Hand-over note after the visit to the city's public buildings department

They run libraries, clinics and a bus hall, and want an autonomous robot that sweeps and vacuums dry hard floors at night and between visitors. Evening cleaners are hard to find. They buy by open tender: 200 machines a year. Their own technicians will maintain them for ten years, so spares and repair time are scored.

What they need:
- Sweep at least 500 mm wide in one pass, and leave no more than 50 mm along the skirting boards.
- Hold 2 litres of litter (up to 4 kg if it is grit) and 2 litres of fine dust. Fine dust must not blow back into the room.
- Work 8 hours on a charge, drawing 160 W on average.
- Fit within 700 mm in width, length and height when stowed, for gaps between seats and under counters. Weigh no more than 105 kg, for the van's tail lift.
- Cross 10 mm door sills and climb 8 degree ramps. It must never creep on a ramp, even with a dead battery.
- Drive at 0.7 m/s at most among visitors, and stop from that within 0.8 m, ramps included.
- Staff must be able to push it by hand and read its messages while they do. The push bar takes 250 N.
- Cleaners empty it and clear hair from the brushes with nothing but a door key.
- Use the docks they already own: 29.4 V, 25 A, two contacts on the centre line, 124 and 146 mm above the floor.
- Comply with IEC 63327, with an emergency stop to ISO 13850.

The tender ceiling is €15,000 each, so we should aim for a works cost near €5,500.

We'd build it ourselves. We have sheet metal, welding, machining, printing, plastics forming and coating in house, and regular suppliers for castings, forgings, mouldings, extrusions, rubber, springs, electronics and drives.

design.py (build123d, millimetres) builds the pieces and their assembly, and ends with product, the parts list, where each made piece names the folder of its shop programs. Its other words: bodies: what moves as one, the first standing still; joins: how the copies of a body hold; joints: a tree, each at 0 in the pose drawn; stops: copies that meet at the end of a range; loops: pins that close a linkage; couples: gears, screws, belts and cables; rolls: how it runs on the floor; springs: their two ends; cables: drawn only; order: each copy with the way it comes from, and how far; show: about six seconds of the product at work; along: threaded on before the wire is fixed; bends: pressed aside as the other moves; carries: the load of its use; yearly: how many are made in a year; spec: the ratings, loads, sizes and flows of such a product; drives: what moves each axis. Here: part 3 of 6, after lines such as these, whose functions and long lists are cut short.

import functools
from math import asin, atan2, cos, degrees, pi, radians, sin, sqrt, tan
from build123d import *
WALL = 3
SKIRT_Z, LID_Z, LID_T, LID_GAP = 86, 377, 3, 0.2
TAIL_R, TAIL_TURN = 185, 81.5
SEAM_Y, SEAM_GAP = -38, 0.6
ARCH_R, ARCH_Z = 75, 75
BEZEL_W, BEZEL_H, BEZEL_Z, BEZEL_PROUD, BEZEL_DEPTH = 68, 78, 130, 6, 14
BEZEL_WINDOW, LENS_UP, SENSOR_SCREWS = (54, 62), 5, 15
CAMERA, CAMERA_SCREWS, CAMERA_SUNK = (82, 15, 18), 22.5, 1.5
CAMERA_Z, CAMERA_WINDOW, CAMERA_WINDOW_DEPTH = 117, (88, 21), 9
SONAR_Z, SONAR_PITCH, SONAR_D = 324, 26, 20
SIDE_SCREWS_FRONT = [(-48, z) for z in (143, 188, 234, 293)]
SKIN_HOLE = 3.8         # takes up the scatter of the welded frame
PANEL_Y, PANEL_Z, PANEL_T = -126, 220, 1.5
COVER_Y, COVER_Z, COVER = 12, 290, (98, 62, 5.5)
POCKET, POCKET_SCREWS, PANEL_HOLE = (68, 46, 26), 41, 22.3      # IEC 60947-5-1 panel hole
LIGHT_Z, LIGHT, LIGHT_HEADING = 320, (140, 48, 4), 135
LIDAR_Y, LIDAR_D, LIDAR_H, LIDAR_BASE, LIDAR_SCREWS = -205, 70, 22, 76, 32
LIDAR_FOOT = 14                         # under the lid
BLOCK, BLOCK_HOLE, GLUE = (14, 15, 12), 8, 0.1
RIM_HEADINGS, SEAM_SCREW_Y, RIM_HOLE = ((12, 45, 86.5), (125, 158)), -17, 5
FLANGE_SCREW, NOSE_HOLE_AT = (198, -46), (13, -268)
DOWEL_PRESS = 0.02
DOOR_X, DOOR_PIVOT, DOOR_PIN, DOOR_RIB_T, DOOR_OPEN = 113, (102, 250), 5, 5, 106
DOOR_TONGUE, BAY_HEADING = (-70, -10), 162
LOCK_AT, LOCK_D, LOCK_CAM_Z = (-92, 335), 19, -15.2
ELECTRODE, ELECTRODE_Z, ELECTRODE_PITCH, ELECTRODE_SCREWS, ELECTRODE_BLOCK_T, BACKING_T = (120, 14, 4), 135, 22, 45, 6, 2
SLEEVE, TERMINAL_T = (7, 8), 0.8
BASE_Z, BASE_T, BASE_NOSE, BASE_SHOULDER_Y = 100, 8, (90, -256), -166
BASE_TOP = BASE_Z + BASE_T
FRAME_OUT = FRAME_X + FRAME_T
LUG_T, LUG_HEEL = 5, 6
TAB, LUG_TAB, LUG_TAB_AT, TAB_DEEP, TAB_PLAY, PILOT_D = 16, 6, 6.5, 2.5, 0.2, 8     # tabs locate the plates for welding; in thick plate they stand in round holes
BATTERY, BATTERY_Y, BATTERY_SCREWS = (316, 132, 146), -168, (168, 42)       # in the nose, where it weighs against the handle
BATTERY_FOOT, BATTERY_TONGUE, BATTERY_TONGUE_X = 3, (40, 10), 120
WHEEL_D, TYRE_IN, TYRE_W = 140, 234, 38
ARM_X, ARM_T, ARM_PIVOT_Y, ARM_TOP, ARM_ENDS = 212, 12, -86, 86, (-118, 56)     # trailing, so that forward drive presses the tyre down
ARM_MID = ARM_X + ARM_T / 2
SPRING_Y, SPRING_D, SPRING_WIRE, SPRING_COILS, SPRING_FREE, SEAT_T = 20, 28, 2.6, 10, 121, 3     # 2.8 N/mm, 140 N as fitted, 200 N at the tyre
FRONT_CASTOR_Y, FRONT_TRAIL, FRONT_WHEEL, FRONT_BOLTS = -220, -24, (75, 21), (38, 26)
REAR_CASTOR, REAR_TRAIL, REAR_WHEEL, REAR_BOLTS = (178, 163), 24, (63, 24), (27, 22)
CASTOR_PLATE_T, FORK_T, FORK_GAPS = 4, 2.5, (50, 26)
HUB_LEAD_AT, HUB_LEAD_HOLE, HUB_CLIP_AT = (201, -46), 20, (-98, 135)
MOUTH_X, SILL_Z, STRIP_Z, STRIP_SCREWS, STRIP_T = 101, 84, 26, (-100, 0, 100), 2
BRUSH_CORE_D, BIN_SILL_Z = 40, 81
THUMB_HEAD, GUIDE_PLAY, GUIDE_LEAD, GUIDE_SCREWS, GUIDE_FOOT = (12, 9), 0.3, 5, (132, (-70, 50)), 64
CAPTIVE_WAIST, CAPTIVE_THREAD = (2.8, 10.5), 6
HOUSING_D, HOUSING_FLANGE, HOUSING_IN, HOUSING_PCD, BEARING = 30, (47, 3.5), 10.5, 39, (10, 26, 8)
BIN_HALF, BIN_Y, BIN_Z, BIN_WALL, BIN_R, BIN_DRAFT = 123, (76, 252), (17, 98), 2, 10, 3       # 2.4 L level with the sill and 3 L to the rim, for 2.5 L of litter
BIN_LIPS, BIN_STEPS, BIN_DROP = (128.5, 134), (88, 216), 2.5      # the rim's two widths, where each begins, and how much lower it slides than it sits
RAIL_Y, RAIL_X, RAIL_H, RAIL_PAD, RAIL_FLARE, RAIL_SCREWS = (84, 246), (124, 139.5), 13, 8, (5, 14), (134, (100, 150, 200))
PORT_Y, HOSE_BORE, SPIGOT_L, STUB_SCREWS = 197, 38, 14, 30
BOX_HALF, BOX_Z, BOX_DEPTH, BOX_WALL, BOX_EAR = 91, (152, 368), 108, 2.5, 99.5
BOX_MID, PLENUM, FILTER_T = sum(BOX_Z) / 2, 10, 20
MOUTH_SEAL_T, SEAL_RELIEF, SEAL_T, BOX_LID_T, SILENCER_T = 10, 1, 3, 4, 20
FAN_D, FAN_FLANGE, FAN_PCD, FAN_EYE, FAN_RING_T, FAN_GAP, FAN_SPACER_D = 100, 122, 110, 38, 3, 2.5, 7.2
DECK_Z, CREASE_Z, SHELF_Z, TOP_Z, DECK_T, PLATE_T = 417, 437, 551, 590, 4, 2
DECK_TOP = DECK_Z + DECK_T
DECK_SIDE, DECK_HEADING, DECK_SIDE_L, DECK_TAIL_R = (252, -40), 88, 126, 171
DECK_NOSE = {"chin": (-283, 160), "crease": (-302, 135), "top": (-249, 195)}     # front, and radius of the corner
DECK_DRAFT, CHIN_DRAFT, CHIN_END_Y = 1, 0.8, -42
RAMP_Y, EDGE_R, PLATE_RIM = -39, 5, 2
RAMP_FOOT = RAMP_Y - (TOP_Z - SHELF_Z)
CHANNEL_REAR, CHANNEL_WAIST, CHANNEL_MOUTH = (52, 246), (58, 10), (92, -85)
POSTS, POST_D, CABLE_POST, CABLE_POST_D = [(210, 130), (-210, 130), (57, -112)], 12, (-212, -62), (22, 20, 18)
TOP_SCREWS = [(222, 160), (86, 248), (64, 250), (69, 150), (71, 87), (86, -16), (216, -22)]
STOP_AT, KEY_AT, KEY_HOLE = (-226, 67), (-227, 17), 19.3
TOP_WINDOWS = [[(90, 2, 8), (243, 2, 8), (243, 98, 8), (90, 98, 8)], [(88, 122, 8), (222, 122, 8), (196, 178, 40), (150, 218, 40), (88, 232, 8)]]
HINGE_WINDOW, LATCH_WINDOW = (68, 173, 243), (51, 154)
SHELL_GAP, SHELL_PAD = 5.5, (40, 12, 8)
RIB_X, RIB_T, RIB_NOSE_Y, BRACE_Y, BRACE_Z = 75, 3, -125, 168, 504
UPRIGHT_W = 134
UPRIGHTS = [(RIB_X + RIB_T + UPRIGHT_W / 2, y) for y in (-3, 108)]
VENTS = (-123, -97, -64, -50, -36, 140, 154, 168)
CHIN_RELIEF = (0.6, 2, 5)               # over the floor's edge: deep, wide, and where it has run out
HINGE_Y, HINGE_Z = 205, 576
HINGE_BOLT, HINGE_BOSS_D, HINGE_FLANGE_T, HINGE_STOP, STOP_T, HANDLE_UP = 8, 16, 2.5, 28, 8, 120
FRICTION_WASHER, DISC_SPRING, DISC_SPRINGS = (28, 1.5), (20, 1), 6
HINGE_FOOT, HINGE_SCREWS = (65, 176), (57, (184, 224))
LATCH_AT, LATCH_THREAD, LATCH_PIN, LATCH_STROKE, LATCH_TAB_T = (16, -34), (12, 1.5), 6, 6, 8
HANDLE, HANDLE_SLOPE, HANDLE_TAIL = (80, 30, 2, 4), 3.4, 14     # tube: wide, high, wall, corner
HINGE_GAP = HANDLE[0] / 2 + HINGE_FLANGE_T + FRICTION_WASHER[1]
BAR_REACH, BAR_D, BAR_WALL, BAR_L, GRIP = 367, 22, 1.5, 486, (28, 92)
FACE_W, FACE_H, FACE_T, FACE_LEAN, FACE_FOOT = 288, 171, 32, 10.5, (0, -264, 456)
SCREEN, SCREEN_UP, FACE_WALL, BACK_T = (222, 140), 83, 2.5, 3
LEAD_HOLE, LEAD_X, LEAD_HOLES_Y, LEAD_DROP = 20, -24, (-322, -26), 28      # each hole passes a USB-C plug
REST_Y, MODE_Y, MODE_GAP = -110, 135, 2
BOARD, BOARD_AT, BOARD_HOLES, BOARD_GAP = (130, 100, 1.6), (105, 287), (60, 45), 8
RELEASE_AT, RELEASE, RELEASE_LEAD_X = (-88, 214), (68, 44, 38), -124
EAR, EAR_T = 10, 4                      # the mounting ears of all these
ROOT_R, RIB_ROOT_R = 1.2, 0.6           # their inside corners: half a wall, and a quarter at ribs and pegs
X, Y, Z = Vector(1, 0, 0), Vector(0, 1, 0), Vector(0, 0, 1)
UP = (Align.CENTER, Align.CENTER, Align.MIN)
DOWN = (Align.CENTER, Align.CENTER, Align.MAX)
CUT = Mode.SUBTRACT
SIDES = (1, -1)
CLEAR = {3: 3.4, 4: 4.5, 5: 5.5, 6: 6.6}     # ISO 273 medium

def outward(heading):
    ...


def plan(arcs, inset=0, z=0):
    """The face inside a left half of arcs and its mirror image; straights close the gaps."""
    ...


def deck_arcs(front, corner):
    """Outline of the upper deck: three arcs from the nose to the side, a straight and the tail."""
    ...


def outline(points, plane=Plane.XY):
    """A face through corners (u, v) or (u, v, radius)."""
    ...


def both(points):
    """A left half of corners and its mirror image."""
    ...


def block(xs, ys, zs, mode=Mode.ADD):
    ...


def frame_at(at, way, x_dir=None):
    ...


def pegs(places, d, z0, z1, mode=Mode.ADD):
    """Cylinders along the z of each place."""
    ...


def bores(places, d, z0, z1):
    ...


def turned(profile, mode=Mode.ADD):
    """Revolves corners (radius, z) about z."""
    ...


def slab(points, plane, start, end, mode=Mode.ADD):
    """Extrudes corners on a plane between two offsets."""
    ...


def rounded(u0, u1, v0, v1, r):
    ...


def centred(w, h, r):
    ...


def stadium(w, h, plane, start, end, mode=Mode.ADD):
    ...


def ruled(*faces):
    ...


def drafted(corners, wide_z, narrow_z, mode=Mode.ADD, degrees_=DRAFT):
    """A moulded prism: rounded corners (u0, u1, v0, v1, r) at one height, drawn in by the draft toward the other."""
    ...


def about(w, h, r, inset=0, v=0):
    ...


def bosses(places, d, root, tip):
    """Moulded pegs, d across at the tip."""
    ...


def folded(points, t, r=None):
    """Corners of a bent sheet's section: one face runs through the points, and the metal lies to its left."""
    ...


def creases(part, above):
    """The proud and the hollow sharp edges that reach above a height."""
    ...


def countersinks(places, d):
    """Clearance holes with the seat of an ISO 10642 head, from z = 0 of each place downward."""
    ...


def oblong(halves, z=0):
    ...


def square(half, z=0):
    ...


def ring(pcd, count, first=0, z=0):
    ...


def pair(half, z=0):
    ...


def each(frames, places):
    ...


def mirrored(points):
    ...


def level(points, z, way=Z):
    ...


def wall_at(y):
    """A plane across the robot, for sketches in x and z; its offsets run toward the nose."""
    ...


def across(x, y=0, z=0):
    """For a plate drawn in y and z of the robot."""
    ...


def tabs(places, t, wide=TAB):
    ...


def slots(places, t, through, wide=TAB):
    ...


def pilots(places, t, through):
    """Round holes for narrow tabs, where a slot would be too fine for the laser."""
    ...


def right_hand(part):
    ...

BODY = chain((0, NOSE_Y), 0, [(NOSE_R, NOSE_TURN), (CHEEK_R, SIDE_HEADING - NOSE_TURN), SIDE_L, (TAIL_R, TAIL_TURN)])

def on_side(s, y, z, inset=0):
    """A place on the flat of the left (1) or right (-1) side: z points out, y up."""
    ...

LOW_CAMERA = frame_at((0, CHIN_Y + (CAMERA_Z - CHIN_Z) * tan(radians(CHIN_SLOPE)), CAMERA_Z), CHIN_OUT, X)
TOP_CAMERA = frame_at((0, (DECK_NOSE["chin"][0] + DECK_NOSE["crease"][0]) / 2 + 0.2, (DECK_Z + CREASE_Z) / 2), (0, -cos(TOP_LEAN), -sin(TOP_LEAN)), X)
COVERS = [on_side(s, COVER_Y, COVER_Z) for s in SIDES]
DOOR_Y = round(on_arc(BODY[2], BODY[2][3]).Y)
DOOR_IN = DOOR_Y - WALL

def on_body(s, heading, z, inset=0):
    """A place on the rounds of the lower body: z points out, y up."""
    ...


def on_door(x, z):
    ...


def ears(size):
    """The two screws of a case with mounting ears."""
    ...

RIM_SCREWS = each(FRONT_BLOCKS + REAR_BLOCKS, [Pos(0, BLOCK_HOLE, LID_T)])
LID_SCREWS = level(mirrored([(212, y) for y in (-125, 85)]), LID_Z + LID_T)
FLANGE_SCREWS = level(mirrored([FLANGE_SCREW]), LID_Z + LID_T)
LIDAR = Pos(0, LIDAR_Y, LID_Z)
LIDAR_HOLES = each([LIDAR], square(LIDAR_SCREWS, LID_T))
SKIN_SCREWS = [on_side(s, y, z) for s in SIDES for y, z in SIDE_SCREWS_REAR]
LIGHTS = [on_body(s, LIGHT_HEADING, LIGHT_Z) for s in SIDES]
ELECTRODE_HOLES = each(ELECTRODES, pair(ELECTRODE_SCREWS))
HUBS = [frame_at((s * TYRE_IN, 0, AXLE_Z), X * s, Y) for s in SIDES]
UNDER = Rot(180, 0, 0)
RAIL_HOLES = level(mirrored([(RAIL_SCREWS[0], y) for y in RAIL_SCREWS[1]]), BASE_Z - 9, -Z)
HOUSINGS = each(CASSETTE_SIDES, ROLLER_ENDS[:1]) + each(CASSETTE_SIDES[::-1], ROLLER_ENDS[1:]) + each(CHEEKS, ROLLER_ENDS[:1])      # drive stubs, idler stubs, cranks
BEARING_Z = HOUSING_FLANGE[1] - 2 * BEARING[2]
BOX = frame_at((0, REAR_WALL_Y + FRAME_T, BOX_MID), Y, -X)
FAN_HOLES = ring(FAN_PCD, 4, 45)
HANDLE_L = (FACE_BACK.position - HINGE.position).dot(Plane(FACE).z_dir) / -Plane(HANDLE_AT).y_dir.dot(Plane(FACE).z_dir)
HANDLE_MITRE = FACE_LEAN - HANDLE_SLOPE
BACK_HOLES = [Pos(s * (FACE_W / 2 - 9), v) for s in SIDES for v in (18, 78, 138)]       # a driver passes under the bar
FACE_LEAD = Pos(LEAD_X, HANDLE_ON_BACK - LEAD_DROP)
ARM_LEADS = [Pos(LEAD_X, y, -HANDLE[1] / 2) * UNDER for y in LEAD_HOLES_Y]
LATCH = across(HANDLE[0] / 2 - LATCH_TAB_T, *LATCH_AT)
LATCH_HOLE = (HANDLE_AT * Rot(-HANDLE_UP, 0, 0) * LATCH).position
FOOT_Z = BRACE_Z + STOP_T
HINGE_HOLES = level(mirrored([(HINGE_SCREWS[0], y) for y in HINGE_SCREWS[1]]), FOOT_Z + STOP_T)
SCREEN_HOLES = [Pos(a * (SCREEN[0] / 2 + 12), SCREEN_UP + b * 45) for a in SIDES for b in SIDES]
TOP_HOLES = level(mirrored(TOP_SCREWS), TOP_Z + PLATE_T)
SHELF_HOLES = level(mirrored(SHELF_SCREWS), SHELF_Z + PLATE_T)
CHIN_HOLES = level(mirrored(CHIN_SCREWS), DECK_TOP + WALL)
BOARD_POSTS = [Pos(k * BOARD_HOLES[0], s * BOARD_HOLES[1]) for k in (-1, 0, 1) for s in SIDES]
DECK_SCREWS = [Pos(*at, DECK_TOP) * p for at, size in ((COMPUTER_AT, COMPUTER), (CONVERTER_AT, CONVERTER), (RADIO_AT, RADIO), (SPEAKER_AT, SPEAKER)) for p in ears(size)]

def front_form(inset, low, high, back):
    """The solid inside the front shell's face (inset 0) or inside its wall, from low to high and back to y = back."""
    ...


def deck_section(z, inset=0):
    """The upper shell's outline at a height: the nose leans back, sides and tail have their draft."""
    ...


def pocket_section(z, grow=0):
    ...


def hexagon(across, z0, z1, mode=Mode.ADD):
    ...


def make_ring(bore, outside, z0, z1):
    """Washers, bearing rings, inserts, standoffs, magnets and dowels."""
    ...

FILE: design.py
BIN_FRONT = Pos(0, BIN_Y[0], BIN_Z[1]) * Rot(90 + BIN_DRAFT, 0, 0)


def make_mouth_seal():
    """Round the bin's mouth. The cassette's wall and the guides squeeze it by a third."""
    half, sill = MOUTH_X + MOUTH_SEAL_T, BIN_SILL_Z - BIN_Z[1]
    with BuildPart() as seal:
        slab(both([(half, sill - 14, 4), (half, 0), (MOUTH_X, 0), (MOUTH_X, sill, 2)]), Plane.XY, 0, MOUTH_SEAL_T)
    return seal.part


def make_bin_grip():
    """Bonded to the bin's rear wall, y = 0; the fingers hook in from below."""
    with BuildPart() as grip:
        slab([(2 * GLUE, -16), (2.6, -16), (2.6, 9.5, 2), (15.5, 9.5, 2), (15.5, -2, 1), (18, -2, 1), (18, 12, 4.5), (2.6, 12, 2), (2.6, 22), (2 * GLUE, 22)], Plane.YZ, -35, 35)
    return grip.part


@functools.cache
def make_left_rail():
    """The bin's rim finds the flared mouth and slides clear of its seal. In the last 16 mm each of its two steps climbs a pad of its own, which lifts it onto the seal."""
    (inner, outer), (front, rear), (flare, reach), (first, second) = RAIL_X, RAIL_Y, RAIL_FLARE, BIN_STEPS
    narrow, wide = (lip + 1 for lip in BIN_LIPS)
    seat, throat = BIN_Z[1] - BIN_WALL, rear - reach
    floor = seat - BIN_DROP
    with BuildPart() as rail:
        slab([(inner, front), (outer, front), (outer, second), (outer + 4, throat), (outer + 4, rear), (inner + flare, rear), (inner, throat)], Plane.XY, BASE_Z - RAIL_H, BASE_Z)
        with BuildPart(mode=CUT):
            slab([(inner, front), (narrow, front), (narrow, second), (wide, second), (wide, throat), (wide + flare, rear), (inner, rear)], Plane.XY, floor - flare, BASE_Z)
            slab([(front, floor), (throat, floor), (rear, floor - flare), (rear, BASE_Z), (front, BASE_Z)], Plane.YZ, inner, outer + 4, Mode.INTERSECT)
        for start, step, lane in ((front, first, (inner, narrow)), (second, second, (narrow, wide))):
            slab([(start, floor), (step + 2 * RAIL_PAD, floor), (step + RAIL_PAD, seat), (start, seat)], Plane.YZ, *lane)
        bores(RAIL_HOLES[:3], CLEAR[4], -RAIL_H, 0)
        bores(RAIL_HOLES[:3], 8.2, 0, RAIL_H)
    return rail.part


def make_right_rail():
    return right_hand(make_left_rail())


def make_bin_seal():
    outer, inner, front, rear = BIN_HALF + 4, BIN_HALF - 3, BIN_Y[0] + 1, BIN_Y[1] + 4
    with BuildPart() as seal:
        slab([(MOUTH_X, front), (outer, front, 3), (outer, rear, 14), (-outer, rear, 14), (-outer, front, 3), (-MOUTH_X, front),
              (-MOUTH_X, front + 6), (-inner, front + 6, 4), (-inner, rear - 7, 7), (inner, rear - 7, 7), (inner, front + 6, 4), (MOUTH_X, front + 6)], Plane.XY, -SEAL_T, 0)
    return seal.part


def make_suction_stub():
    with BuildPart() as stub_:
        stadium(2 * STUB_SCREWS + 14, HOSE_BORE + 10, Plane.XY, 0, 3)
        turned([(0, 0), (HOSE_BORE / 2, 0), (HOSE_BORE / 2, SPIGOT_L + 2), (HOSE_BORE / 2 - 0.7, SPIGOT_L + 3), (0, SPIGOT_L + 3)])
        bores([(0, 0)], HOSE_BORE - 4, 0, SPIGOT_L + 3)
        bores(pair(STUB_SCREWS), CLEAR[4], 0, 3)
    return stub_.part


def make_hose():
    return make_ring(HOSE_BORE - 1.2, HOSE_BORE + 6, 3, BOX_Z[0] - BASE_TOP)


# The dust box's own z runs rearward from the bulkhead, y up.
BOX_W, BOX_H = 2 * BOX_HALF, BOX_Z[1] - BOX_Z[0]
BOX_INLET = frame_at((0, -BOX_H / 2, PORT_Y - BOX.position.Y), Y)


def box_rim(z0, z1):
    slab(centred(BOX_W + 6, BOX_H + 6, 15), Plane.XY, z0, z1)
    stadium(2 * BOX_EAR + 12, 12, Plane.XY, z0, z1)


def box_form(inset):
    with BuildPart() as form:
        drafted(about(BOX_W, BOX_H, 12, inset), BOX_DEPTH, inset)
        fillet(form.edges().group_by(Axis.Z)[0], 4 - inset)
    return form.part


def make_dust_box():
    with BuildPart() as box:
        add(box_form(0))
        box_rim(BOX_DEPTH - 3, BOX_DEPTH)
        bosses(pair(BOX_EAR), 9, BOX_DEPTH - 3, BOX_DEPTH - 10)
        bosses([BOX_INLET], HOSE_BORE, BOX_WALL, -SPIGOT_L)
        fillet(creases(box.part, 0)[1], ROOT_R)
        add(box_form(BOX_WALL), mode=CUT)
        with BuildPart():       # the filter's frame seals on this rib
            drafted(about(BOX_W, BOX_H, 15, 8), BOX_WALL, PLENUM)
            drafted(about(BOX_W, BOX_H, 15, 9.4), PLENUM, BOX_WALL, CUT)
        fillet(creases(box.part, 0)[1], RIB_ROOT_R)
        with Locations(BOX_INLET * Pos(0, 0, -SPIGOT_L)):
            Cone(HOSE_BORE / 2 - 2, HOSE_BORE / 2 - 2.3, SPIGOT_L + 5, align=UP, mode=CUT)
        bores([(0, 0)], FAN_EYE, 0, BOX_WALL)
        bores(FAN_HOLES, CLEAR[4], 0, BOX_WALL)
        bores(pair(BOX_EAR), 5, BOX_DEPTH - 10, BOX_DEPTH)
    return box.part


def make_box_seal():
    with BuildPart() as seal:
        slab(centred(BOX_W + 6, BOX_H + 6, 15), Plane.XY, 0, SEAL_T)
        slab(centred(BOX_W - 5, BOX_H - 5, 9.5), Plane.XY, 0, SEAL_T, CUT)
    return seal.part


def make_box_lid():
    """Stiff enough to squeeze its seal all round under two screws."""
    with BuildPart() as lid:
        box_rim(0, BOX_LID_T)
        bores(pair(BOX_EAR), CLEAR[4], 0, BOX_LID_T)
    return lid.part


@functools.cache
def make_thumb_screw(captive=False):
    (head, proud), (waist, long) = THUMB_HEAD, CAPTIVE_WAIST
    shank = [(0, -long - CAPTIVE_THREAD), (2, -long - CAPTIVE_THREAD), (2, -long), (waist / 2, -long), (waist / 2, 0)] if captive else [(0, -12), (2, -12), (2, 0)]
    with BuildPart() as screw:
        turned([*shank, (4, 0), (4, 4), (head / 2, 4), (head / 2, proud, 1), (0, proud)])
    return screw.part


def make_filter():
    with BuildPart() as panel:
        slab(rounded(*about(BOX_W, BOX_H, 12, BOX_WALL + 1.5)), Plane.XY, 0, FILTER_T)
        with Locations(*[(x, 0, FILTER_T) for x in range(-77, 78, 7)]):      # pleats
            Box(3, BOX_H - 26, FILTER_T - 3, align=DOWN, mode=CUT)
    return panel.part


def make_dust_bag():
    """Its rubber neck is pushed into the inlet."""
    floor = BOX_WALL + 1.5
    with BuildPart() as bag:
        for k, mode in ((0, Mode.ADD), (1, CUT)):
            slab(rounded(k + 5 - BOX_HALF, BOX_HALF - 5 - k, floor - BOX_H / 2 + k, BOX_H / 2 - SPIGOT_L - k, 14 - k), Plane.XY, PLENUM + FILTER_T + 2 + k, BOX_DEPTH - 1 - k, mode)
        pegs([BOX_INLET], HOSE_BORE + 16, floor, floor + 2)
        pegs([BOX_INLET], HOSE_BORE - 3.4, -4, floor)
        bores([BOX_INLET], HOSE_BORE - 8, -4, floor + 2)
    return bag.part


def make_fan_housing():
    """z = 0 is the inlet face; the air leaves by slots round the can."""
    r = FAN_D / 2
    with BuildPart() as fan:
        turned([(FAN_EYE / 2, 0), (FAN_FLANGE / 2, 0), (FAN_FLANGE / 2, 8), (r, 8), (r, 38, 4), (28, 38), (28, 72, 3), (0, 72), (0, 66), (4.03, 66), (4.03, 34), (r - 2, 34), (r - 2, 4), (FAN_EYE / 2, 4)])
        with Locations(*ring(FAN_D - 2, 12, z=21)):
            Box(6, 14, 14, mode=CUT)
        bores(FAN_HOLES, 4, 0, 8)
    return fan.part


def make_impeller():
    with BuildPart() as wheel:
        turned([(0, 18), (7, 18), (9, 26), (44, 26), (44, 28), (4, 28), (4, 65.9), (0, 65.9)])
        with Locations(*each(ring(58, 9, z=16), [Rot(0, 0, 40)])):
            Box(28, 1.2, 20.5)
    return wheel.part


def make_fan_ring():
    """Four spacers let the screws squeeze it by a sixth."""
    return make_ring(FAN_EYE, FAN_D - 2, 0, FAN_RING_T)


def make_silencer():
    """Two of these stand on the rim of the fan's flange. They line a ring-shaped duct round the can, 11 mm wide and open at the front: 3800 mm2, for 2350 of outlet slots."""
    return make_ring(FAN_FLANGE, FAN_FLANGE + 40, 0, SILENCER_T)


# ======================================================================== skins, door and their fittings
@functools.cache
def make_left_skin():
    with BuildPart() as skin:
        extrude(plan(BODY, 0, SKIRT_Z), LID_Z - SKIRT_Z, dir=Z)
        extrude(plan(BODY, WALL, SKIRT_Z), LID_Z - SKIRT_Z, dir=Z, mode=CUT)
        block((-300, 100), (-300, 300), (0, LID_Z), CUT)
        slab(rounded(-400, 0, -1, LID_Z, 0), Plane(on_side(1, SEAM_Y + SEAM_GAP, 0)), -300, 10, CUT)
        slab(rounded(0, 60, -1, LID_Z, 0), Plane(on_body(1, BODY[2][3], 0)), -20, 20, CUT)
        slab(rounded(0, 60, -1, BASE_Z + 1, 0), Plane(on_body(1, BAY_HEADING, 0)), -20, 20, CUT)      # the bin's bay
        bores([on_side(1, 0, ARCH_Z)], 2 * ARCH_R, -10, 10)
        slab(rounded(*about(*POCKET[:2], 6, -ROOT_R - 0.3)), Plane(COVERS[0]), -8, 1, CUT)      # clears the round under the pocket's flange
        bores(SKIN_SCREWS[:4] + each(COVERS[:1], pair(POCKET_SCREWS)), SKIN_HOLE, -6, 1)
        bores(LIGHTS[:1], 8, -6, 1)
    return skin.part


def make_right_skin():
    return right_hand(make_left_skin())


def make_side_panel():
    """Drawn in y and z of the robot."""
    with BuildPart() as panel:
        slab([(PANEL_Y, SKIRT_Z), (SEAM_Y, SKIRT_Z), (SEAM_Y, PANEL_Z), (PANEL_Y, PANEL_Z, 12)], Plane.XY, 0, PANEL_T)
        bores([(0, ARCH_Z)], 2 * ARCH_R, 0, PANEL_T)
        bores([p for p in SIDE_SCREWS_FRONT if p[1] < PANEL_Z], SKIN_HOLE, 0, PANEL_T)
    return panel.part


@functools.cache
def make_shell_block():
    """Bonded inside a skin; its own y points inward, and a screw comes in at z = 0"""
    wide, deep, high = BLOCK
    with BuildPart() as part:
        block((-wide / 2, wide / 2), (GLUE, GLUE + deep), (-high, 0))
        bores([(0, BLOCK_HOLE)], 4, -high, 0)
    return part.part


def make_lid():
    with BuildPart() as lid:
        extrude(plan(BODY, 0, LID_Z), LID_T, dir=Z)
        countersinks(LID_SCREWS, 4)
        bores(RIM_SCREWS + FLANGE_SCREWS, RIM_HOLE, -LID_T, 0)      # wide, to take up where the bonded blocks lie
        bores([NOSE_HOLE_AT], 3, LID_Z, LID_Z + LID_T)
        countersinks(LIDAR_HOLES, 3)
        bores([LIDAR], LIDAR_D + 1, 0, LID_T)
        bores(POSTS, CLEAR[6], LID_Z, LID_Z + LID_T)
        bores([CABLE_POST], CABLE_POST_D[1] + 0.3, LID_Z, LID_Z + LID_T)
        bores([DOOR_PIVOT], DOOR_PIN - DOWEL_PRESS, LID_Z, LID_Z + LID_T)
    return lid.part


def make_door():
    """Its tongue reaches down behind the bin and keeps it in"""
    (near, far), low, top = DOOR_TONGUE, BASE_TOP + 1, LID_Z - 1
    with BuildPart() as door:
        slab([(-DOOR_X, low), (near, low, 3), (near, SKIRT_Z + 2, 5), (far, SKIRT_Z + 2, 5), (far, low, 3), (DOOR_X, low), (DOOR_X, top, 3), (-DOOR_X, top, 3)], wall_at(DOOR_Y), 0, WALL)
        with BuildSketch(Plane(on_door(*LOCK_AT))) as lock:
            Circle(LOCK_D / 2 + 0.15)
            Rectangle(LOCK_D - 2.7, 2 * LOCK_D, mode=Mode.INTERSECT)
        extrude(lock.sketch, -WALL, mode=CUT)
        bores(ELECTRODE_HOLES, 10.4, -12, 0)
    return door.part


def make_door_rib():
    x, y = DOOR_PIVOT
    with BuildPart() as rib:
        slab([(-x, DOOR_IN), (-x, y - 3, 4), (x - 30, y - 3, 10), (x - 8, y - 8, 6), (x + 7, y - 8, 6), (x + 7, DOOR_IN)], Plane.XY, 0, DOOR_RIB_T)
        bores([DOOR_PIVOT], DOOR_PIN + 0.2, 0, DOOR_RIB_T)
    return rib.part


def make_lock_barrel():
    with BuildPart() as barrel:
        turned([(5.05, -13), (LOCK_D / 2, -13), (LOCK_D / 2, 0), (12.5, 0), (11.5, 2.5), (5.05, 2.5)])
        for s in SIDES:
            block((s * (LOCK_D / 2 - 1.5), s * LOCK_D), (-15, 15), (-13, 0), CUT)
    return barrel.part


def make_lock_plug():
    with BuildPart() as plug:
        pegs([(0, 0)], 10, LOCK_CAM_Z + 2, -3)
        slab([tuple(outward(120 * k) * 4.5)[:2] for k in range(3)], Plane.XY, -3, 1.5)
        slab(centred(6, 6, 0), Plane.XY, LOCK_CAM_Z + 0.2, LOCK_CAM_Z + 2)
        bores([(0, 0)], 4, LOCK_CAM_Z, LOCK_CAM_Z + 9)
    return plug.part


def make_lock_cam():
    """Cranked, so that it lies close behind the right skin"""
    with BuildPart() as cam:
        slab(folded([(-8, LOCK_CAM_Z), (17, LOCK_CAM_Z), (17, -7.8), (34, -7.8)], 2, 1), wall_at(0), -7, 7)
        slab(centred(6.1, 6.1, 0), Plane.XY, LOCK_CAM_Z, LOCK_CAM_Z + 2, CUT)
    return cam.part


def make_electrode_block():
    wide, high, t = ELECTRODE
    seats = [Pos(0, s * ELECTRODE_PITCH / 2) for s in SIDES]
    with BuildPart() as part:
        slab(centred(wide + 14, ELECTRODE_PITCH + high + 12, 6), Plane.XY, 0, ELECTRODE_BLOCK_T)
        chamfer(part.edges().group_by(Axis.Z)[-1], 2)
        pegs(each(seats, pair(ELECTRODE_SCREWS)), 10, 0.3 - WALL, 0)
        for at in seats:
            slab(centred(wide + 0.6, high + 0.6, 3), Plane(at), ELECTRODE_BLOCK_T + 1 - t, ELECTRODE_BLOCK_T, CUT)
        bores(each(seats, pair(ELECTRODE_SCREWS)), SLEEVE[0] + 0.2, -WALL, ELECTRODE_BLOCK_T)
    return part.part


def make_electrode_backing():
    """Insulates the nuts from the door"""
    with BuildPart() as plate:
        slab(centred(2 * ELECTRODE_SCREWS + 18, ELECTRODE_PITCH + 18, 4), Plane.XY, -BACKING_T, 0)
        bores(oblong((ELECTRODE_SCREWS, ELECTRODE_PITCH / 2)), SLEEVE[0] + 0.2, -BACKING_T, 0)
    return plate.part


def make_electrode():
    with BuildPart() as strip:
        slab(centred(*ELECTRODE[:2], 3), Plane.XY, -ELECTRODE[2], 0)
        countersinks(pair(ELECTRODE_SCREWS), 4)
    return strip.part


def make_ring_terminal():
    """Crimped on a charging lead that leaves along -x. The nut clamps it to the electrode through a brass sleeve, so no plastic is in the joint"""
    with BuildPart() as terminal:
        pegs([(0, 0)], 9.5, 0, TERMINAL_T)
        block((-11, 0), (-2.5, 2.5), (0, TERMINAL_T))
        pegs([frame_at((0, 0, 3), -X)], 5.6, 8, 16)
        bores([(0, 0)], 4.3, 0, TERMINAL_T)
    return terminal.part


def on_tail(inner, outer, size, r, mode=Mode.ADD):
    """A pad that follows the rear corner, between two heights above the skin."""
    axis = [frame_at((0, 0, -TAIL_R), Y, X)]
    with BuildPart() as pad:
        slab(centred(*size, r), Plane.XY, -20, 10)
        pegs(axis, 2 * (TAIL_R + outer), -40, 40, Mode.INTERSECT)
        bores(axis, 2 * (TAIL_R + inner), -40, 40)
    add(pad.part, mode=mode)


@functools.cache
def make_light_lens():
    wide, high, proud = LIGHT
    with BuildPart() as lens:
        on_tail(0, proud, (wide, high), 14)
        on_tail(-1, proud - 1.2, (wide - 8, high - 8), 10, CUT)
    return lens.part


def make_light_strip():
    with BuildPart() as strip:
        on_tail(0, 2, (LIGHT[0] - 20, 12), 1)
    return strip.part


POCKET_FLANGE, POCKET_FLOOR, POCKET_WALL = 2.4, 2.5, 2


def make_service_pocket():
    wide, high, deep = POCKET
    with BuildPart() as pocket:
        slab(centred(COVER[0] - 4, COVER[1] - 4, 9), Plane.XY, 0, POCKET_FLANGE)
        drafted(about(wide, high, 6), 0, -deep)
        fillet(pocket.edges().group_by(Axis.Z)[0], ROOT_R + POCKET_WALL)
        drafted(about(wide, high, 6, POCKET_WALL), POCKET_FLANGE, POCKET_FLOOR - deep, CUT)
        fillet(creases(pocket.part, -deep)[1], ROOT_R)
        fillet(pocket.faces().sort_by(Axis.Z)[-1].inner_wires()[0].edges(), ROOT_R + POCKET_WALL)
        bores([(0, 0)], PANEL_HOLE, -deep, 0)
        countersinks(pair(POCKET_SCREWS, POCKET_FLANGE), 3)
    return pocket.part


def make_side_cover():
    """Its rim goes round the pocket's flange, and two magnets hold it to the pocket's screws."""
    wide, high, t = COVER
    with BuildPart() as cover:
        slab(centred(wide, high, 11), Plane.XY, 0, t)
        fillet(cover.edges().group_by(Axis.Z)[-1], 2)
        slab(centred(wide - 3.4, high - 3.4, 9.3), Plane.XY, 0, POCKET_FLANGE, CUT)
        bores(pair(POCKET_SCREWS), 6.1, 0, POCKET_FLANGE + 2)
        block((-8, 8), (-high / 2, 3 - high / 2), (0, POCKET_FLANGE), CUT)     # for a fingernail
    return cover.part


def make_main_switch():
    """Battery isolator, fitted from behind; z = 0 is the back of the panel"""
    with BuildPart() as switch:
        slab(centred(40, 40, 5), Plane.XY, -34, 0)
        pegs([(0, 0)], 22, 0, 11)
        pegs([(0, 0)], 19, 11, 15)
        slab(centred(6, 19, 2), Plane.XY, 15, 24)
    return switch.part


def make_charge_socket():
    """Its two poles and its pilot are sleeves, sunk in the insulator"""
    with BuildPart() as socket:
        pegs([(0, 0)], 28, -24, 0)
        pegs([(0, 0)], 22, 0, 14)
        turned(rounded(8, 9.5, 4, 14, 0), CUT)
        bores(pair(4), 3.2, 2, 14)
        bores([(0, -4.5)], 1.7, 6, 14)
    return socket.part


def funnel(grow, front, floor):
    """The recess of a corner bezel between two heights, or the outside of its wall."""
    def section(z):
        share = (BEZEL_PROUD - z) / (BEZEL_PROUD + BEZEL_DEPTH - 2)
        sides = [a + (b - a) * share + s * grow for a, b, s in zip((-24, 24, -31, 21), (-10, 10, LENS_UP - 11, LENS_UP + 9), (-1, 1, -1, 1))]
        return outline(rounded(*sides, 1.5 + grow), Plane.XY.offset(z))
    return ruled(section(front), section(floor))


def bezel_form(inset):
    with BuildPart() as form:
        drafted(about(BEZEL_W, BEZEL_H, 8, inset), 0, BEZEL_PROUD - inset, degrees_=2)
        fillet(form.edges().group_by(Axis.Z)[-1], 3.5 - inset)
    return form.part


def make_corner_bezel():
    screws = each([Pos(0, LENS_UP)], pair(SENSOR_SCREWS))
    with BuildPart() as bezel:
        add(bezel_form(0))
        add(bezel_form(2), mode=CUT)
        add(funnel(2.4, BEZEL_PROUD - 1.5, -BEZEL_DEPTH))
        fillet(creases(bezel.part, 0)[1], ROOT_R)
        bosses([Pos(s * (BEZEL_WINDOW[0] / 2 - 2.8), BEZEL_WINDOW[1] / 2 - 2.8) for s in SIDES], 3, BEZEL_PROUD - 2, -2)       # pilots in the window's corners
        fillet(creases(bezel.part, 0)[1], RIB_ROOT_R)
        bosses(screws, 5, -3, -BEZEL_DEPTH)
        with BuildPart(mode=CUT) as recess:
            add(funnel(0, BEZEL_PROUD + 1, 2 - BEZEL_DEPTH))
            fillet(recess.edges().group_by(Axis.Z)[0], ROOT_R)
        slab(rounded(-7, 7, LENS_UP - 8, LENS_UP + 7, 1), Plane.XY, -BEZEL_DEPTH, 2 - BEZEL_DEPTH, CUT)
        bores(screws, 1.7, -BEZEL_DEPTH, 5.8 - BEZEL_DEPTH)
    return bezel.part


def make_corner_sensor():
    with BuildPart() as sensor:
        slab(rounded(-11, 11, -9, 11, 2), Plane.XY, -10, 0)
        stadium(2 * SENSOR_SCREWS + 7, 7, Plane.XY, -1.5, 0)
        turned([(0, 0), (3.5, 0), (3.5, 3), (2.2, 3), (2.2, 2.4), (0, 2.8)])
        bores(pair(SENSOR_SCREWS), 2.4, -2, 0)
    return sensor.part


def camera_bezel(skin):
    """The seat of a depth camera, with its screw holes and the slot for its plug; the rim follows the skin."""
    (wide, high, deep), (across_, up) = CAMERA, CAMERA_WINDOW
    floor = -CAMERA_SUNK - deep
    with BuildPart() as bezel:
        stadium(across_ + 6, up + 4, Plane.XY, -4, 0.8)
        add(skin, mode=CUT)
        stadium(across_ - 0.6, up - 0.6, Plane.XY, floor - 2, 0.8)
        stadium(wide + 0.6, high + 0.6, Plane.XY, floor, 1, CUT)
        bores(pair(CAMERA_SCREWS), CLEAR[3], floor - 2, floor)
        slab(rounded(wide / 2 - 7, across_ / 2, -6.6, 6.6, 0), Plane.XY, floor, floor + 9, CUT)      # USB-C, overmould 12.35 x 6.5
    return bezel.part


def make_camera_bezel():
    return camera_bezel(LOW_CAMERA.inverse() * front_form(0, SKIRT_Z, LID_Z, SEAM_Y))


def make_depth_camera():
    wide, high, deep = CAMERA
    with BuildPart() as camera:
        stadium(wide, high, Plane.XY, -deep, 0)
        for x, d in ((-31, 6), (-12, 10), (16, 7)):
            with Locations((x, 0)):
                Cone(d / 2 - 1, d / 2, 1, align=DOWN, mode=CUT)
        bores(pair(CAMERA_SCREWS), 3, -deep, 6 - deep)
    return camera.part


def make_sonar():
    """Two ultrasonic probes in one holder."""
    probes = [(0, s * SONAR_PITCH / 2) for s in SIDES]
    with BuildPart() as sonar:
        stadium(SONAR_PITCH + 26, 26, Plane(Rot(0, 0, 90)), 0, 1.5)
        pegs(probes, SONAR_D + 0.3, -16, 0)
        bores(probes, SONAR_D + 1, 0.5, 1.5)
        pegs(probes, SONAR_D - 3, 0.5, 1.5)
    return sonar.part


def make_lidar():
    """Hangs under the lid, z = 0, and looks out through the slot."""
    with BuildPart() as lidar:
        slab(centred(LIDAR_BASE, LIDAR_BASE, 6), Plane.XY, -LIDAR_FOOT, 0)
        turned([(0, 0), (LIDAR_D / 2, 0), (LIDAR_D / 2, LID_T + LIDAR_H, 2), (0, LID_T + LIDAR_H)])
        bores(square(LIDAR_SCREWS), 3, -8, 0)
    return lidar.part


# ======================================================================== upper deck
POST_L = DECK_Z - LID_Z - LID_T


def make_post():
    with BuildPart() as post:
        Cylinder(POST_D / 2, POST_L, align=UP)
        chamfer(post.edges().filter_by(GeomType.CIRCLE), 0.4)
        bores([(0, 0)], 6, 0, POST_L)
    return post.part


def make_cable_post():
    outside, spigot, bore = (d / 2 for d in CABLE_POST_D)
    with BuildPart() as post:
        turned([(bore, -LID_T), (spigot - 0.3, -LID_T), (spigot, 0.3 - LID_T), (spigot, 0), (outside, 0), (outside, POST_L), (spigot, POST_L), (spigot, POST_L + LID_T - 0.3), (spigot - 0.3, POST_L + LID_T), (bore, POST_L + LID_T)])
    return post.part


CHIN_ARCS = deck_arcs(*DECK_NOSE["chin"])
FRAME_TOP = TOP_Z - WALL
FRAME_UNDER = FRAME_TOP - DECK_T
UPRIGHT_H = FRAME_UNDER - DECK_TOP
STOP_Y = HINGE_Y + HINGE_STOP
UPRIGHT_PLACES, RIBS = level(mirrored(UPRIGHTS), DECK_TOP, -Y), [across(x) for x in (RIB_X, -RIB_X - RIB_T)]
BRACE, STOP_PLATE = Location(wall_at(BRACE_Y)), Location(wall_at(STOP_Y + STOP_T))
HINGE_LUGS = [across(x) for x in (HINGE_GAP, -HINGE_GAP - LUG_T)]
UPRIGHT_TABS, UPRIGHT_HEAD, RIB_TABS = pair(40), Pos(0, UPRIGHT_H) * Rot(0, 0, 180), [Pos(y, DECK_TOP) for y in (-60, 140)]
BRACE_TABS, BRACE_HEADS, HINGE_TABS = [Pos(s * 45, DECK_TOP) for s in SIDES], [Pos(s * 30, BRACE_Z) * Rot(0, 0, 180) for s in SIDES], [Pos(y, FOOT_Z + STOP_T) for y in (190, 218)]


def make_deck_floor():
    with BuildPart() as floor:
        extrude(plan(CHIN_ARCS, WALL + 0.6, DECK_Z), DECK_T, dir=Z)      # the moulded chin fits this edge
        block((-300, 300), (CHIN_END_Y - 4, 300), (DECK_Z, DECK_TOP), CUT)
        extrude(plan(CHIN_ARCS, WALL + SHELL_GAP, DECK_Z), DECK_T, dir=Z)
        slab(rounded(-48, 48, -300, -268, 4), Plane.XY, DECK_Z, DECK_TOP, CUT)      # room for the camera
        bores(POSTS, CLEAR[6], DECK_Z, DECK_TOP)
        bores([CABLE_POST], CABLE_POST_D[1] + 0.3, DECK_Z, DECK_TOP)
        bores(DECK_SCREWS + CHIN_HOLES, 4, -8, 0)
        slots(each(UPRIGHT_PLACES, UPRIGHT_TABS) + each(RIBS, RIB_TABS), RIB_T, DECK_T)
        slots(each([BRACE, STOP_PLATE], BRACE_TABS), STOP_T, DECK_T)
        for x, y in mirrored([(145, y) for y in VENTS]):      # for sound and cooling air
            stadium(90, 8, Plane(Pos(x, y)), DECK_Z, DECK_TOP, CUT)
    return floor.part


def make_deck_upright():
    half = UPRIGHT_W / 2
    with BuildPart() as upright:
        slab(rounded(-half, half, 0, UPRIGHT_H, 0), Plane.XY, 0, RIB_T)
        slab(rounded(22 - half, half - 22, 22, UPRIGHT_H - 22, 15), Plane.XY, 0, RIB_T, CUT)
        tabs([*UPRIGHT_TABS, UPRIGHT_HEAD], RIB_T)
    return upright.part

def make_deck_rib():
    """Drawn in y and z of the robot. The pair takes the handle's moment to the posts, and props the shelf on two pads."""
    rear, shelf = STOP_Y + STOP_T, SHELF_Z - WALL - SHELL_GAP
    with BuildPart() as rib:
        slab([(RIB_NOSE_Y, DECK_TOP), (rear, DECK_TOP), (rear, FRAME_UNDER), (0, FRAME_UNDER), (0, shelf, 3), (RIB_NOSE_Y, shelf, 8)], Plane.XY, 0, RIB_T)
        for front, back, top in ((-110, -22, 495), (14, 92, 540)):      # for the cables
            slab(rounded(front, back, DECK_TOP + 4, top, 6), Plane.XY, 0, RIB_T, CUT)
        tabs(RIB_TABS, RIB_T)
    return rib.part


def make_hinge_brace():
    with BuildPart() as brace:
        slab(rounded(-RIB_X, RIB_X, DECK_TOP, BRACE_Z, 0), Plane.XY, 0, STOP_T)
        slab(rounded(-50, 50, DECK_TOP + 16, BRACE_Z - 20, 12), Plane.XY, 0, STOP_T, CUT)
        tabs(BRACE_TABS + BRACE_HEADS, STOP_T)
    return brace.part


def make_hinge_seat():
    """Welded between brace, stop and ribs; the hinge is screwed down on it"""
    with BuildPart() as seat:
        slab(rounded(-RIB_X, RIB_X, BRACE_Y - STOP_T - 6, STOP_Y, 0), Plane.XY, BRACE_Z, FOOT_Z)
        slots(each([BRACE], BRACE_HEADS), STOP_T, STOP_T)
        bores(HINGE_HOLES, 6, -2 * STOP_T, 0)
    return seat.part


def make_hinge_foot():
    """Hinge and handle are built on it at the bench. Its rear edge lies against the stop"""
    half, front = HINGE_FOOT
    with BuildPart() as foot:
        slab(rounded(-half, half, front, STOP_Y, 6), Plane.XY, FOOT_Z, FOOT_Z + STOP_T)
        pilots(each(HINGE_LUGS, HINGE_TABS), LUG_T, STOP_T)
        bores(HINGE_HOLES, CLEAR[6], -STOP_T, 0)
    return foot.part


def make_top_frame():
    """The tapped ring under each half of the top"""
    with BuildPart() as ring_:
        slab([(80, -32, 5), (226, -32, 5), (226, 2, 4), (90, 2, 8), (90, 98, 8), (240, 98, 5), (238, 150, 60), (205, 204, 90), (150, 242, 90), (95, 254.5, 60), (57, 254.5, 3), (57, HINGE_WINDOW[2] + 2, 3), (HINGE_WINDOW[0], HINGE_WINDOW[2] + 2, 3),
              (HINGE_WINDOW[0], HINGE_WINDOW[1] - 3, 3), (63, HINGE_WINDOW[1] - 8, 3), (66, 20, 60)], Plane.XY, 0, DECK_T)
        slab(TOP_WINDOWS[1], Plane.XY, 0, DECK_T, CUT)
        slots(each(each([Pos(0, 0, -FRAME_UNDER)], UPRIGHT_PLACES[:2]), [UPRIGHT_HEAD]), RIB_T, DECK_T)
        bores(TOP_SCREWS, 4, 0, DECK_T)
    return ring_.part


def make_hinge_lug():
    """Drawn in y and z of the robot. Only its foot is welded, so the bolt can draw the two lugs in. The latch pin rides on its face, and drops into the hole when the handle is up."""
    front, foot, nose = HINGE_FOOT[1] + 4, FOOT_Z + STOP_T, LATCH_HOLE.Y - 10
    with BuildPart() as plate:
        slab([(front, foot), (STOP_Y - 4, foot), (STOP_Y - 4, TOP_Z, 14), (nose, TOP_Z, 9), (nose, SHELF_Z + 2, 20), (front, foot + 10, 6)], Plane.XY, 0, LUG_T)
        tabs(HINGE_TABS, LUG_T, LUG_TAB)
        bores([(HINGE_Y, HINGE_Z)], HINGE_BOLT + 0.2, 0, LUG_T)
        bores([(LATCH_HOLE.Y, LATCH_HOLE.Z)], LATCH_PIN + 0.5, 0, LUG_T)
    return plate.part


def make_hinge_stop():
    """The raised arm leans on its top edge, with 3 kN under a hand's 250 N"""
    up = radians(HANDLE_UP + HANDLE_SLOPE)
    top = HINGE_Z + (HINGE_STOP * sin(up) - HANDLE[1] / 2) / -cos(up)
    with BuildPart() as plate:
        slab(both([(RIB_X, DECK_TOP), (RIB_X, FRAME_UNDER), (HINGE_GAP + LUG_T, FRAME_UNDER, 3), (HINGE_GAP + LUG_T, top, 3)]), Plane.XY, 0, STOP_T)
        slab(rounded(-50, 50, DECK_TOP + 16, BRACE_Z - 20, 12), Plane.XY, 0, STOP_T, CUT)
        tabs(BRACE_TABS, STOP_T)
    return plate.part


def chin_section(z, inset=0):
    share = (z - DECK_Z) / (CREASE_Z - DECK_Z)
    front, corner = (a + (b - a) * share for a, b in zip(DECK_NOSE["chin"], DECK_NOSE["crease"]))
    return plan(deck_arcs(front, corner), inset + CHIN_DRAFT + ((CREASE_Z - DECK_Z) * tan(radians(DECK_DRAFT)) - CHIN_DRAFT) * share, z)


@functools.cache
def chin_form(inset, low):
    """The solid inside the chin's face or wall; its ends lean a little for the mould."""
    with BuildPart() as form:
        add(ruled(chin_section(low, inset), chin_section(CREASE_Z, inset)))
        if inset:
            fillet(form.edges().group_by(Axis.Z)[0], ROOT_R)
        slab([(CHIN_END_Y - 1.4, DECK_Z), (300, DECK_Z), (300, CREASE_Z), (CHIN_END_Y - 0.2, CREASE_Z)], Plane.YZ, -300, 300, CUT)
    return form.part


def make_chin():
    """The bevel under the upper shell's nose; its flange lies on the deck floor, whose edge stands in a round relief."""
    seat, (deep, wide, run_out) = WALL + 0.3, CHIN_RELIEF
    with BuildPart() as chin:
        add(chin_form(0, DECK_Z))
        add(chin_form(WALL + 0.2, DECK_TOP + WALL), mode=CUT)
        with BuildPart(mode=CUT) as room:
            add(ruled(plan(CHIN_ARCS, seat - 0.1, DECK_Z), plan(CHIN_ARCS, seat, DECK_TOP + deep)))
            fillet(room.edges().group_by(Axis.Z)[-1], ROOT_R)
            add(ruled(plan(CHIN_ARCS, seat + run_out, DECK_TOP), plan(CHIN_ARCS, seat + wide, DECK_TOP + deep)), mode=CUT)
        extrude(plan(CHIN_ARCS, 22, DECK_Z), DECK_T + WALL, dir=Z, mode=CUT)
        slab(centred(*CAMERA_WINDOW, 7), Plane(TOP_CAMERA), -CAMERA_WINDOW_DEPTH, 2, CUT)
        bores(CHIN_HOLES, 5, -WALL, 0)
    return chin.part


def make_top_camera_bezel():
    """Behind its rim it is open on top, where the upper shell passes over it."""
    wide, high, deep = CAMERA
    with BuildPart() as bezel:
        add(camera_bezel(TOP_CAMERA.inverse() * ruled(chin_section(DECK_Z - 5), chin_section(CREASE_Z + 5))))
        block((-wide, wide), (high / 2 - 3, high), (-2 * deep, -4), CUT)
    return bezel.part


def make_shell_pad():
    """Stuck into the upper shell at z = 0; the edge of the floor or of a rib squeezes it by a third"""
    with BuildPart() as pad:
        Box(*SHELL_PAD, align=UP)
    return pad.part


def make_edge_trim():
    """Pushed over an edge at y = 0 of a wall that lies between z = -WALL and 0"""
    with BuildPart() as trim:
        slab(rounded(-7, 2.5, -WALL - 1.5, 1.5, 1.4), Plane.YZ, -16, 16)
        block((-16, 16), (-7, 0), (-WALL, 0), CUT)
    return trim.part


def make_top_plate():
    """One plate round the handle's channel, bent down over the ramp."""
    rim = PLATE_RIM
    with BuildPart() as plate:
        slab(folded([(RAMP_FOOT + 3, SHELF_Z + 3), (RAMP_Y, TOP_Z), (300, TOP_Z)], PLATE_T, 3), Plane.YZ, -260, 260)
        with BuildPart(mode=Mode.INTERSECT):
            extrude(deck_section(TOP_Z, rim), 40, both=True)
            slab(both([(CHANNEL_WAIST[0] + 26, RAMP_Y + 4), (CHANNEL_WAIST[0] + rim + 2, CHANNEL_WAIST[1], 100), (CHANNEL_REAR[0] + rim + 2, CHANNEL_REAR[1] + rim + 2, 8)]), Plane.XY, 0, TOP_Z + 40, CUT)
            block((-300, 300), (-300, RAMP_Y + 4), (0, TOP_Z + 40), CUT)
            for s in SIDES:
                block((s * (CHANNEL_WAIST[0] + 26), s * (DECK_SIDE[0] - 6)), (RAMP_FOOT - 5, RAMP_Y + 4), (SHELF_Z, TOP_Z + 5))
        bores(TOP_HOLES, CLEAR[4], -PLATE_T, 0)
        bores([STOP_AT], PANEL_HOLE, TOP_Z, TOP_Z + PLATE_T)
        bores([KEY_AT], KEY_HOLE, TOP_Z, TOP_Z + PLATE_T)
    return plate.part


def make_shelf_plate():
    with BuildPart() as plate:
        extrude(deck_section(SHELF_Z, PLATE_RIM), PLATE_T, dir=Z)
        extrude(pocket_section(SHELF_Z, PLATE_RIM), PLATE_T, dir=Z, mode=CUT)
        block((-300, 300), (RAMP_FOOT - 2, 300), (SHELF_Z, SHELF_Z + PLATE_T), CUT)
        bores(SHELF_HOLES, CLEAR[4], -PLATE_T, 0)
        bores([(0, REST_Y)], CLEAR[5], SHELF_Z, SHELF_Z + PLATE_T)
    return plate.part


def make_stop_button():
    with BuildPart() as button:
        turned([(0, -42), (10.5, -42), (10.5, -14), (11, -14), (11, 0), (14.5, 0), (14.5, 7), (13, 7), (13, 10), (14.5, 10), (15, 26), (18, 28), (18, 33, 2), (0, 35)])
    return button.part


def make_key_switch():
    with BuildPart() as switch:
        turned([(0, -30), (9.5, -30), (9.5, 0), (11.5, 0), (11.5, 19, 1.5), (9, 19), (9, 27, 1.5), (0, 27)])
        slab(centred(8, 1.8, 0), Plane.XY, 20, 27, CUT)
    return switch.part


def under_handle(y):
    """The height of the lowered arm's underside."""
    return HINGE_Z + (HINGE_Y - y) * tan(radians(HANDLE_SLOPE)) - HANDLE[1] / 2 / cos(radians(HANDLE_SLOPE))


def make_mode_switch():
    """M12 proximity switch that sees the lowered arm"""
    with BuildPart() as switch:
        pegs([(0, 0)], 12, -36, under_handle(MODE_Y) - MODE_GAP - SHELF_Z)
        hexagon(17, 0, 4)
    return switch.part


def make_handle_rest():
    high = under_handle(REST_Y + 8) - SHELF_Z - PLATE_T
    with BuildPart() as rest:
        turned([(0, -12), (2.5, -12), (2.5, 0), (10, 0), (8, high), (0, high)])
    return rest.part


# ======================================================================== handle and face
BAR_HOLE, BOSS_HOLE = BAR_D + 0.25, HINGE_BOSS_D + 0.25


def make_handle_arm():
    wide, high, wall, r = HANDLE
    lean = tan(radians(HANDLE_MITRE)) * high
    with BuildPart() as arm:
        slab(centred(wide, high, r), wall_at(0), -HANDLE_TAIL, HANDLE_L + 10)
        slab(centred(wide - 2 * wall, high - 2 * wall, r - wall), wall_at(0), -HANDLE_TAIL, HANDLE_L + 10, CUT)
        slab([(-HANDLE_L - lean, -high), (-HANDLE_L + lean, high), (-HANDLE_L - 20, high), (-HANDLE_L - 20, -high)], Plane.YZ, -wide, wide, CUT)
        bores([frame_at((0, -BAR_REACH, 0), X)], BAR_HOLE, -wide, wide)
        bores([frame_at((0, 0, 0), X)], BOSS_HOLE, -wide, wide)
        bores(ARM_LEADS, LEAD_HOLE, -wall, 0)       # the screen's lead goes in behind the bar and out before the hinge
    return arm.part


BOSS_PROFILE = [(HINGE_BOSS_D / 2 - 0.5, -HANDLE[0] / 2), (HINGE_BOSS_D / 2, 0.5 - HANDLE[0] / 2), (HINGE_BOSS_D / 2, 0), (FRICTION_WASHER[0] / 2, 0),
                (FRICTION_WASHER[0] / 2, HINGE_FLANGE_T - 0.5), (FRICTION_WASHER[0] / 2 - 0.5, HINGE_FLANGE_T)]


def make_hinge_boss():
    """One is welded into each side of the arm, and they meet in the middle, so that the bolt can't crush it. The lining rubs on its bare flange"""
    r = HINGE_BOLT / 2 + 0.1
    with BuildPart() as boss:
        turned([(r, BOSS_PROFILE[0][1]), *BOSS_PROFILE, (r, HINGE_FLANGE_T)])
    return boss.part


def make_latch_tab():
    """Welded under the arm, and drawn in its y and z"""
    (y, z), top = LATCH_AT, -HANDLE[1] / 2
    with BuildPart() as tab:
        slab([(y - 42, top), (HANDLE_TAIL, top), (y + 11, z + 6, 6), (y + 11, z - 11, 11), (y - 7, z - 11, 11), (y - 42, top - 4)], Plane.XY, 0, LATCH_TAB_T)
        bores([LATCH_AT], LATCH_THREAD[0], 0, LATCH_TAB_T)
    return tab.part


LATCH_NOSE, LATCH_TIP = HINGE_GAP - 1 - LATCH.position.X, HINGE_GAP - LATCH.position.X


def make_latch_body():
    """Index plunger; z = 0 is its shoulder. It bears 2 kN when a hand pushes the bar with 250 N"""
    with BuildPart() as body:
        hexagon(14, -5, 0)
        pegs([(0, 0)], LATCH_THREAD[0], -10, LATCH_NOSE)
        bores([(0, 0)], LATCH_PIN + 0.06, -10, LATCH_NOSE)
    return body.part


def make_latch_pin():
    """Pushed back against its spring by the lug; the knob is pulled to lower the handle"""
    r, neck = LATCH_PIN / 2, -10 - LATCH_STROKE
    with BuildPart() as pin:
        turned([(0, LATCH_TIP), (r - 0.6, LATCH_TIP), (r, LATCH_TIP - 0.6), (r, neck), (7, neck), (7, neck - 9), (10.5, neck - 12), (10.5, neck - 18, 3), (0, neck - 18)])
    return pin.part


def make_handlebar():
    with BuildPart() as bar:
        turned(rounded(BAR_D / 2 - BAR_WALL, BAR_D / 2, -BAR_L / 2, BAR_L / 2, 0))
    return bar.part


def make_grip():
    d, length = GRIP
    with BuildPart() as grip:
        turned([(0, 0), (BAR_D / 2 - 0.4, 0), (BAR_D / 2 - 0.4, 2 - length), (d / 2, 2 - length, 1.5), (d / 2, 2, 2), (0, 2)])
    return grip.part


# The face's own x runs across, y up from its foot and z out of the screen.
SCREEN_Z, SCREEN_T = -3, 11
SCREEN_EAR_Z = SCREEN_Z - SCREEN_T + 2
FACE_HEEL = [(-5, -11), (8.5, -11), (10, -FACE_T), (-5, -FACE_T)]


def face_form(inset):
    with BuildPart() as form:
        drafted(about(FACE_W, FACE_H, 8, inset, FACE_H / 2), -FACE_T, SCREEN_Z if inset else 0)
        fillet(form.edges().group_by(Axis.Z)[-1], 3.5 - inset)
    return form.part


def make_face_bezel():
    wide, high = SCREEN
    centre = Plane(Pos(0, SCREEN_UP))
    with BuildPart() as bezel:
        add(face_form(0))
        add(face_form(FACE_WALL), mode=CUT)
        slab(FACE_HEEL, Plane.YZ, -FACE_W, FACE_W, CUT)      # clears the floor of its pocket
        add(ruled(outline(centred(wide + 10, high + 10, 3), centre), outline(centred(wide + 9, high + 9, 2.5), centre.offset(-1))), mode=CUT)
        add(ruled(outline(centred(wide + 3, high + 3, 2.5), centre.offset(-1)), outline(centred(wide, high, 1), centre.offset(SCREEN_Z))), mode=CUT)
        bosses(BACK_HOLES, 5.2, SCREEN_Z, BACK_T - FACE_T)
        bosses(SCREEN_HOLES, 5.5, SCREEN_Z, SCREEN_EAR_Z)
        with Locations(*each(BACK_HOLES, [Pos(0, 0, BACK_T - FACE_T)])):
            Cone(1.2, 1.1, 10, align=UP, mode=CUT)
        bores(SCREEN_HOLES, 2.3, SCREEN_EAR_Z, SCREEN_Z + 0.5)
    return bezel.part


def make_face_back():
    half = FACE_W / 2 - FACE_WALL - 0.4
    with BuildPart() as back:
        slab(rounded(-half, half, FACE_HEEL[2][0], FACE_H - FACE_WALL - 0.4, 5.5), Plane.XY, 0, BACK_T)
        bores(BACK_HOLES, CLEAR[3], 0, BACK_T)
        bores([FACE_LEAD], LEAD_HOLE, 0, BACK_T)
    return back.part


def make_screen():
    wide, high = SCREEN
    with BuildPart() as screen:
        slab(centred(wide + 14, high + 8, 2), Plane(Pos(0, SCREEN_UP)), SCREEN_Z - SCREEN_T, SCREEN_Z)
        slab(centred(110, 70, 3), Plane(Pos(0, SCREEN_UP)), SCREEN_Z - SCREEN_T - 12, SCREEN_Z - SCREEN_T)
        for at in SCREEN_HOLES:
            slab(centred(12, 9, 2), Plane(at), SCREEN_Z - SCREEN_T, SCREEN_EAR_Z)
        bores(SCREEN_HOLES, 3.2, SCREEN_Z - SCREEN_T, SCREEN_EAR_Z)
    return screen.part


# ======================================================================== electrics
def make_battery():
    """Two tongues at the rear go into the front bulkhead, and two screws hold its foot in front."""
    (wide, deep, high), (x, y), (tongue, reach) = BATTERY, BATTERY_SCREWS, BATTERY_TONGUE
    with BuildPart() as pack:
        slab(centred(wide, deep, 4), Plane.XY, 0, high)
        slab(centred(2 * x + 20, 2 * y + 20, 5), Plane.XY, 0, BATTERY_FOOT)
        for at in pair(BATTERY_TONGUE_X):
            slab(centred(tongue, 2 * reach, 6), Plane(at * Pos(0, deep / 2)), 0, BATTERY_FOOT)
        slab(rounded(-12, 12, 58, 108, 4), Plane.YZ, -wide / 2 - 14, wide / 2 + 14)      # plugs for load and charge
        for inset, mode in ((0, Mode.ADD), (6, CUT)):      # handle
            half, front = 62 - inset, inset - deep / 2 - 30
            slab(both([(half, front, 12 - inset), (half, -deep / 2)]), Plane.XY, 40, 56, mode)
        bores(mirrored([(x, -y)]), CLEAR[6], 0, BATTERY_FOOT)
    return pack.part


def cased(size, fins=0, ways=()):
    """A bought unit with two mounting ears; fins or rows of terminals on its top."""
    wide, deep, high = size
    with BuildPart() as unit:
        slab(centred(wide - 2 * EAR - 2, deep, 3), Plane.XY, 0, high)
        slab(centred(wide, min(deep, 40), 3), Plane.XY, 0, EAR_T)
        if fins:
            with GridLocations((wide - 2 * EAR - 8) / fins, 0, fins, 1):
                with Locations((0, 0, high)):
                    Box(3, deep, 6, align=DOWN, mode=CUT)
        if ways:
            bores(ways, 7, high - 1, high)
        bores(ears(size), CLEAR[4], -EAR_T, 0)
    return unit.part


def make_release_switch():
    """Its knob faces the door. Turned, it opens the braking circuit and lifts the holding brakes from the pack, so that a robot that has shut down can be pushed."""
    knob = frame_at((0, RELEASE[1] / 2, RELEASE[2] / 2 + 3), Y, X)
    with BuildPart() as switch:
        add(cased(RELEASE))
        pegs([knob], 26, 0, 4)
        slab(centred(26, 7, 3), Plane(knob), 4, 16)
    return switch.part


def make_control_board():
    with BuildPart() as board:
        slab(centred(*BOARD[:2], 3), Plane.XY, 0, BOARD[2])
        bores(BOARD_POSTS, 3.2, 0, BOARD[2])
    return board.part


# ======================================================================== assembly
def lifted(places, z):
    return each(places, [Pos(0, 0, z)])


def under(places, z=0):
    """For what goes in from the other side."""
    return each(places, [Pos(0, 0, z) * UNDER])


def ends(places, half):
    return each(places, [Pos(0, 0, half), Pos(0, 0, -half) * UNDER])


SPRINGS = [Pos(s * ARM_MID, SPRING_Y, ARM_TOP) for s in SIDES]
BUFFERS = [Pos(s * ARM_MID, y, BASE_Z) for s in SIDES for y in (ARM_ENDS[1] - 6, ARM_ENDS[0] + 5)]
AXLE_NUTS = under(HUBS, ARM_X - TYRE_IN)
FRONT_WHEELS = [across(s * (FRONT_WHEEL[1] / 2 + 3), FRONT_CASTOR_Y + FRONT_TRAIL, FRONT_WHEEL[0] / 2) for s in SIDES]
REAR_WHEELS = [across(s * REAR_CASTOR[0], REAR_CASTOR[1] + REAR_TRAIL, REAR_WHEEL[0] / 2) for s in SIDES]
HUB_CLIPS = [frame_at((s * FRAME_OUT, *HUB_CLIP_AT), X * s, Y) for s in SIDES]
FRONT_NUTS = ends([across(0, FRONT_CASTOR_Y + FRONT_TRAIL, FRONT_WHEEL[0] / 2)], FORK_GAPS[0] / 2 + FORK_T)
REAR_NUTS = ends(REAR_WHEELS, FORK_GAPS[1] / 2 + FORK_T)

STUBS = lifted(HOUSINGS, BEARING_Z)
BEARINGS = each(STUBS, [Pos(), Pos(0, 0, BEARING[2])])
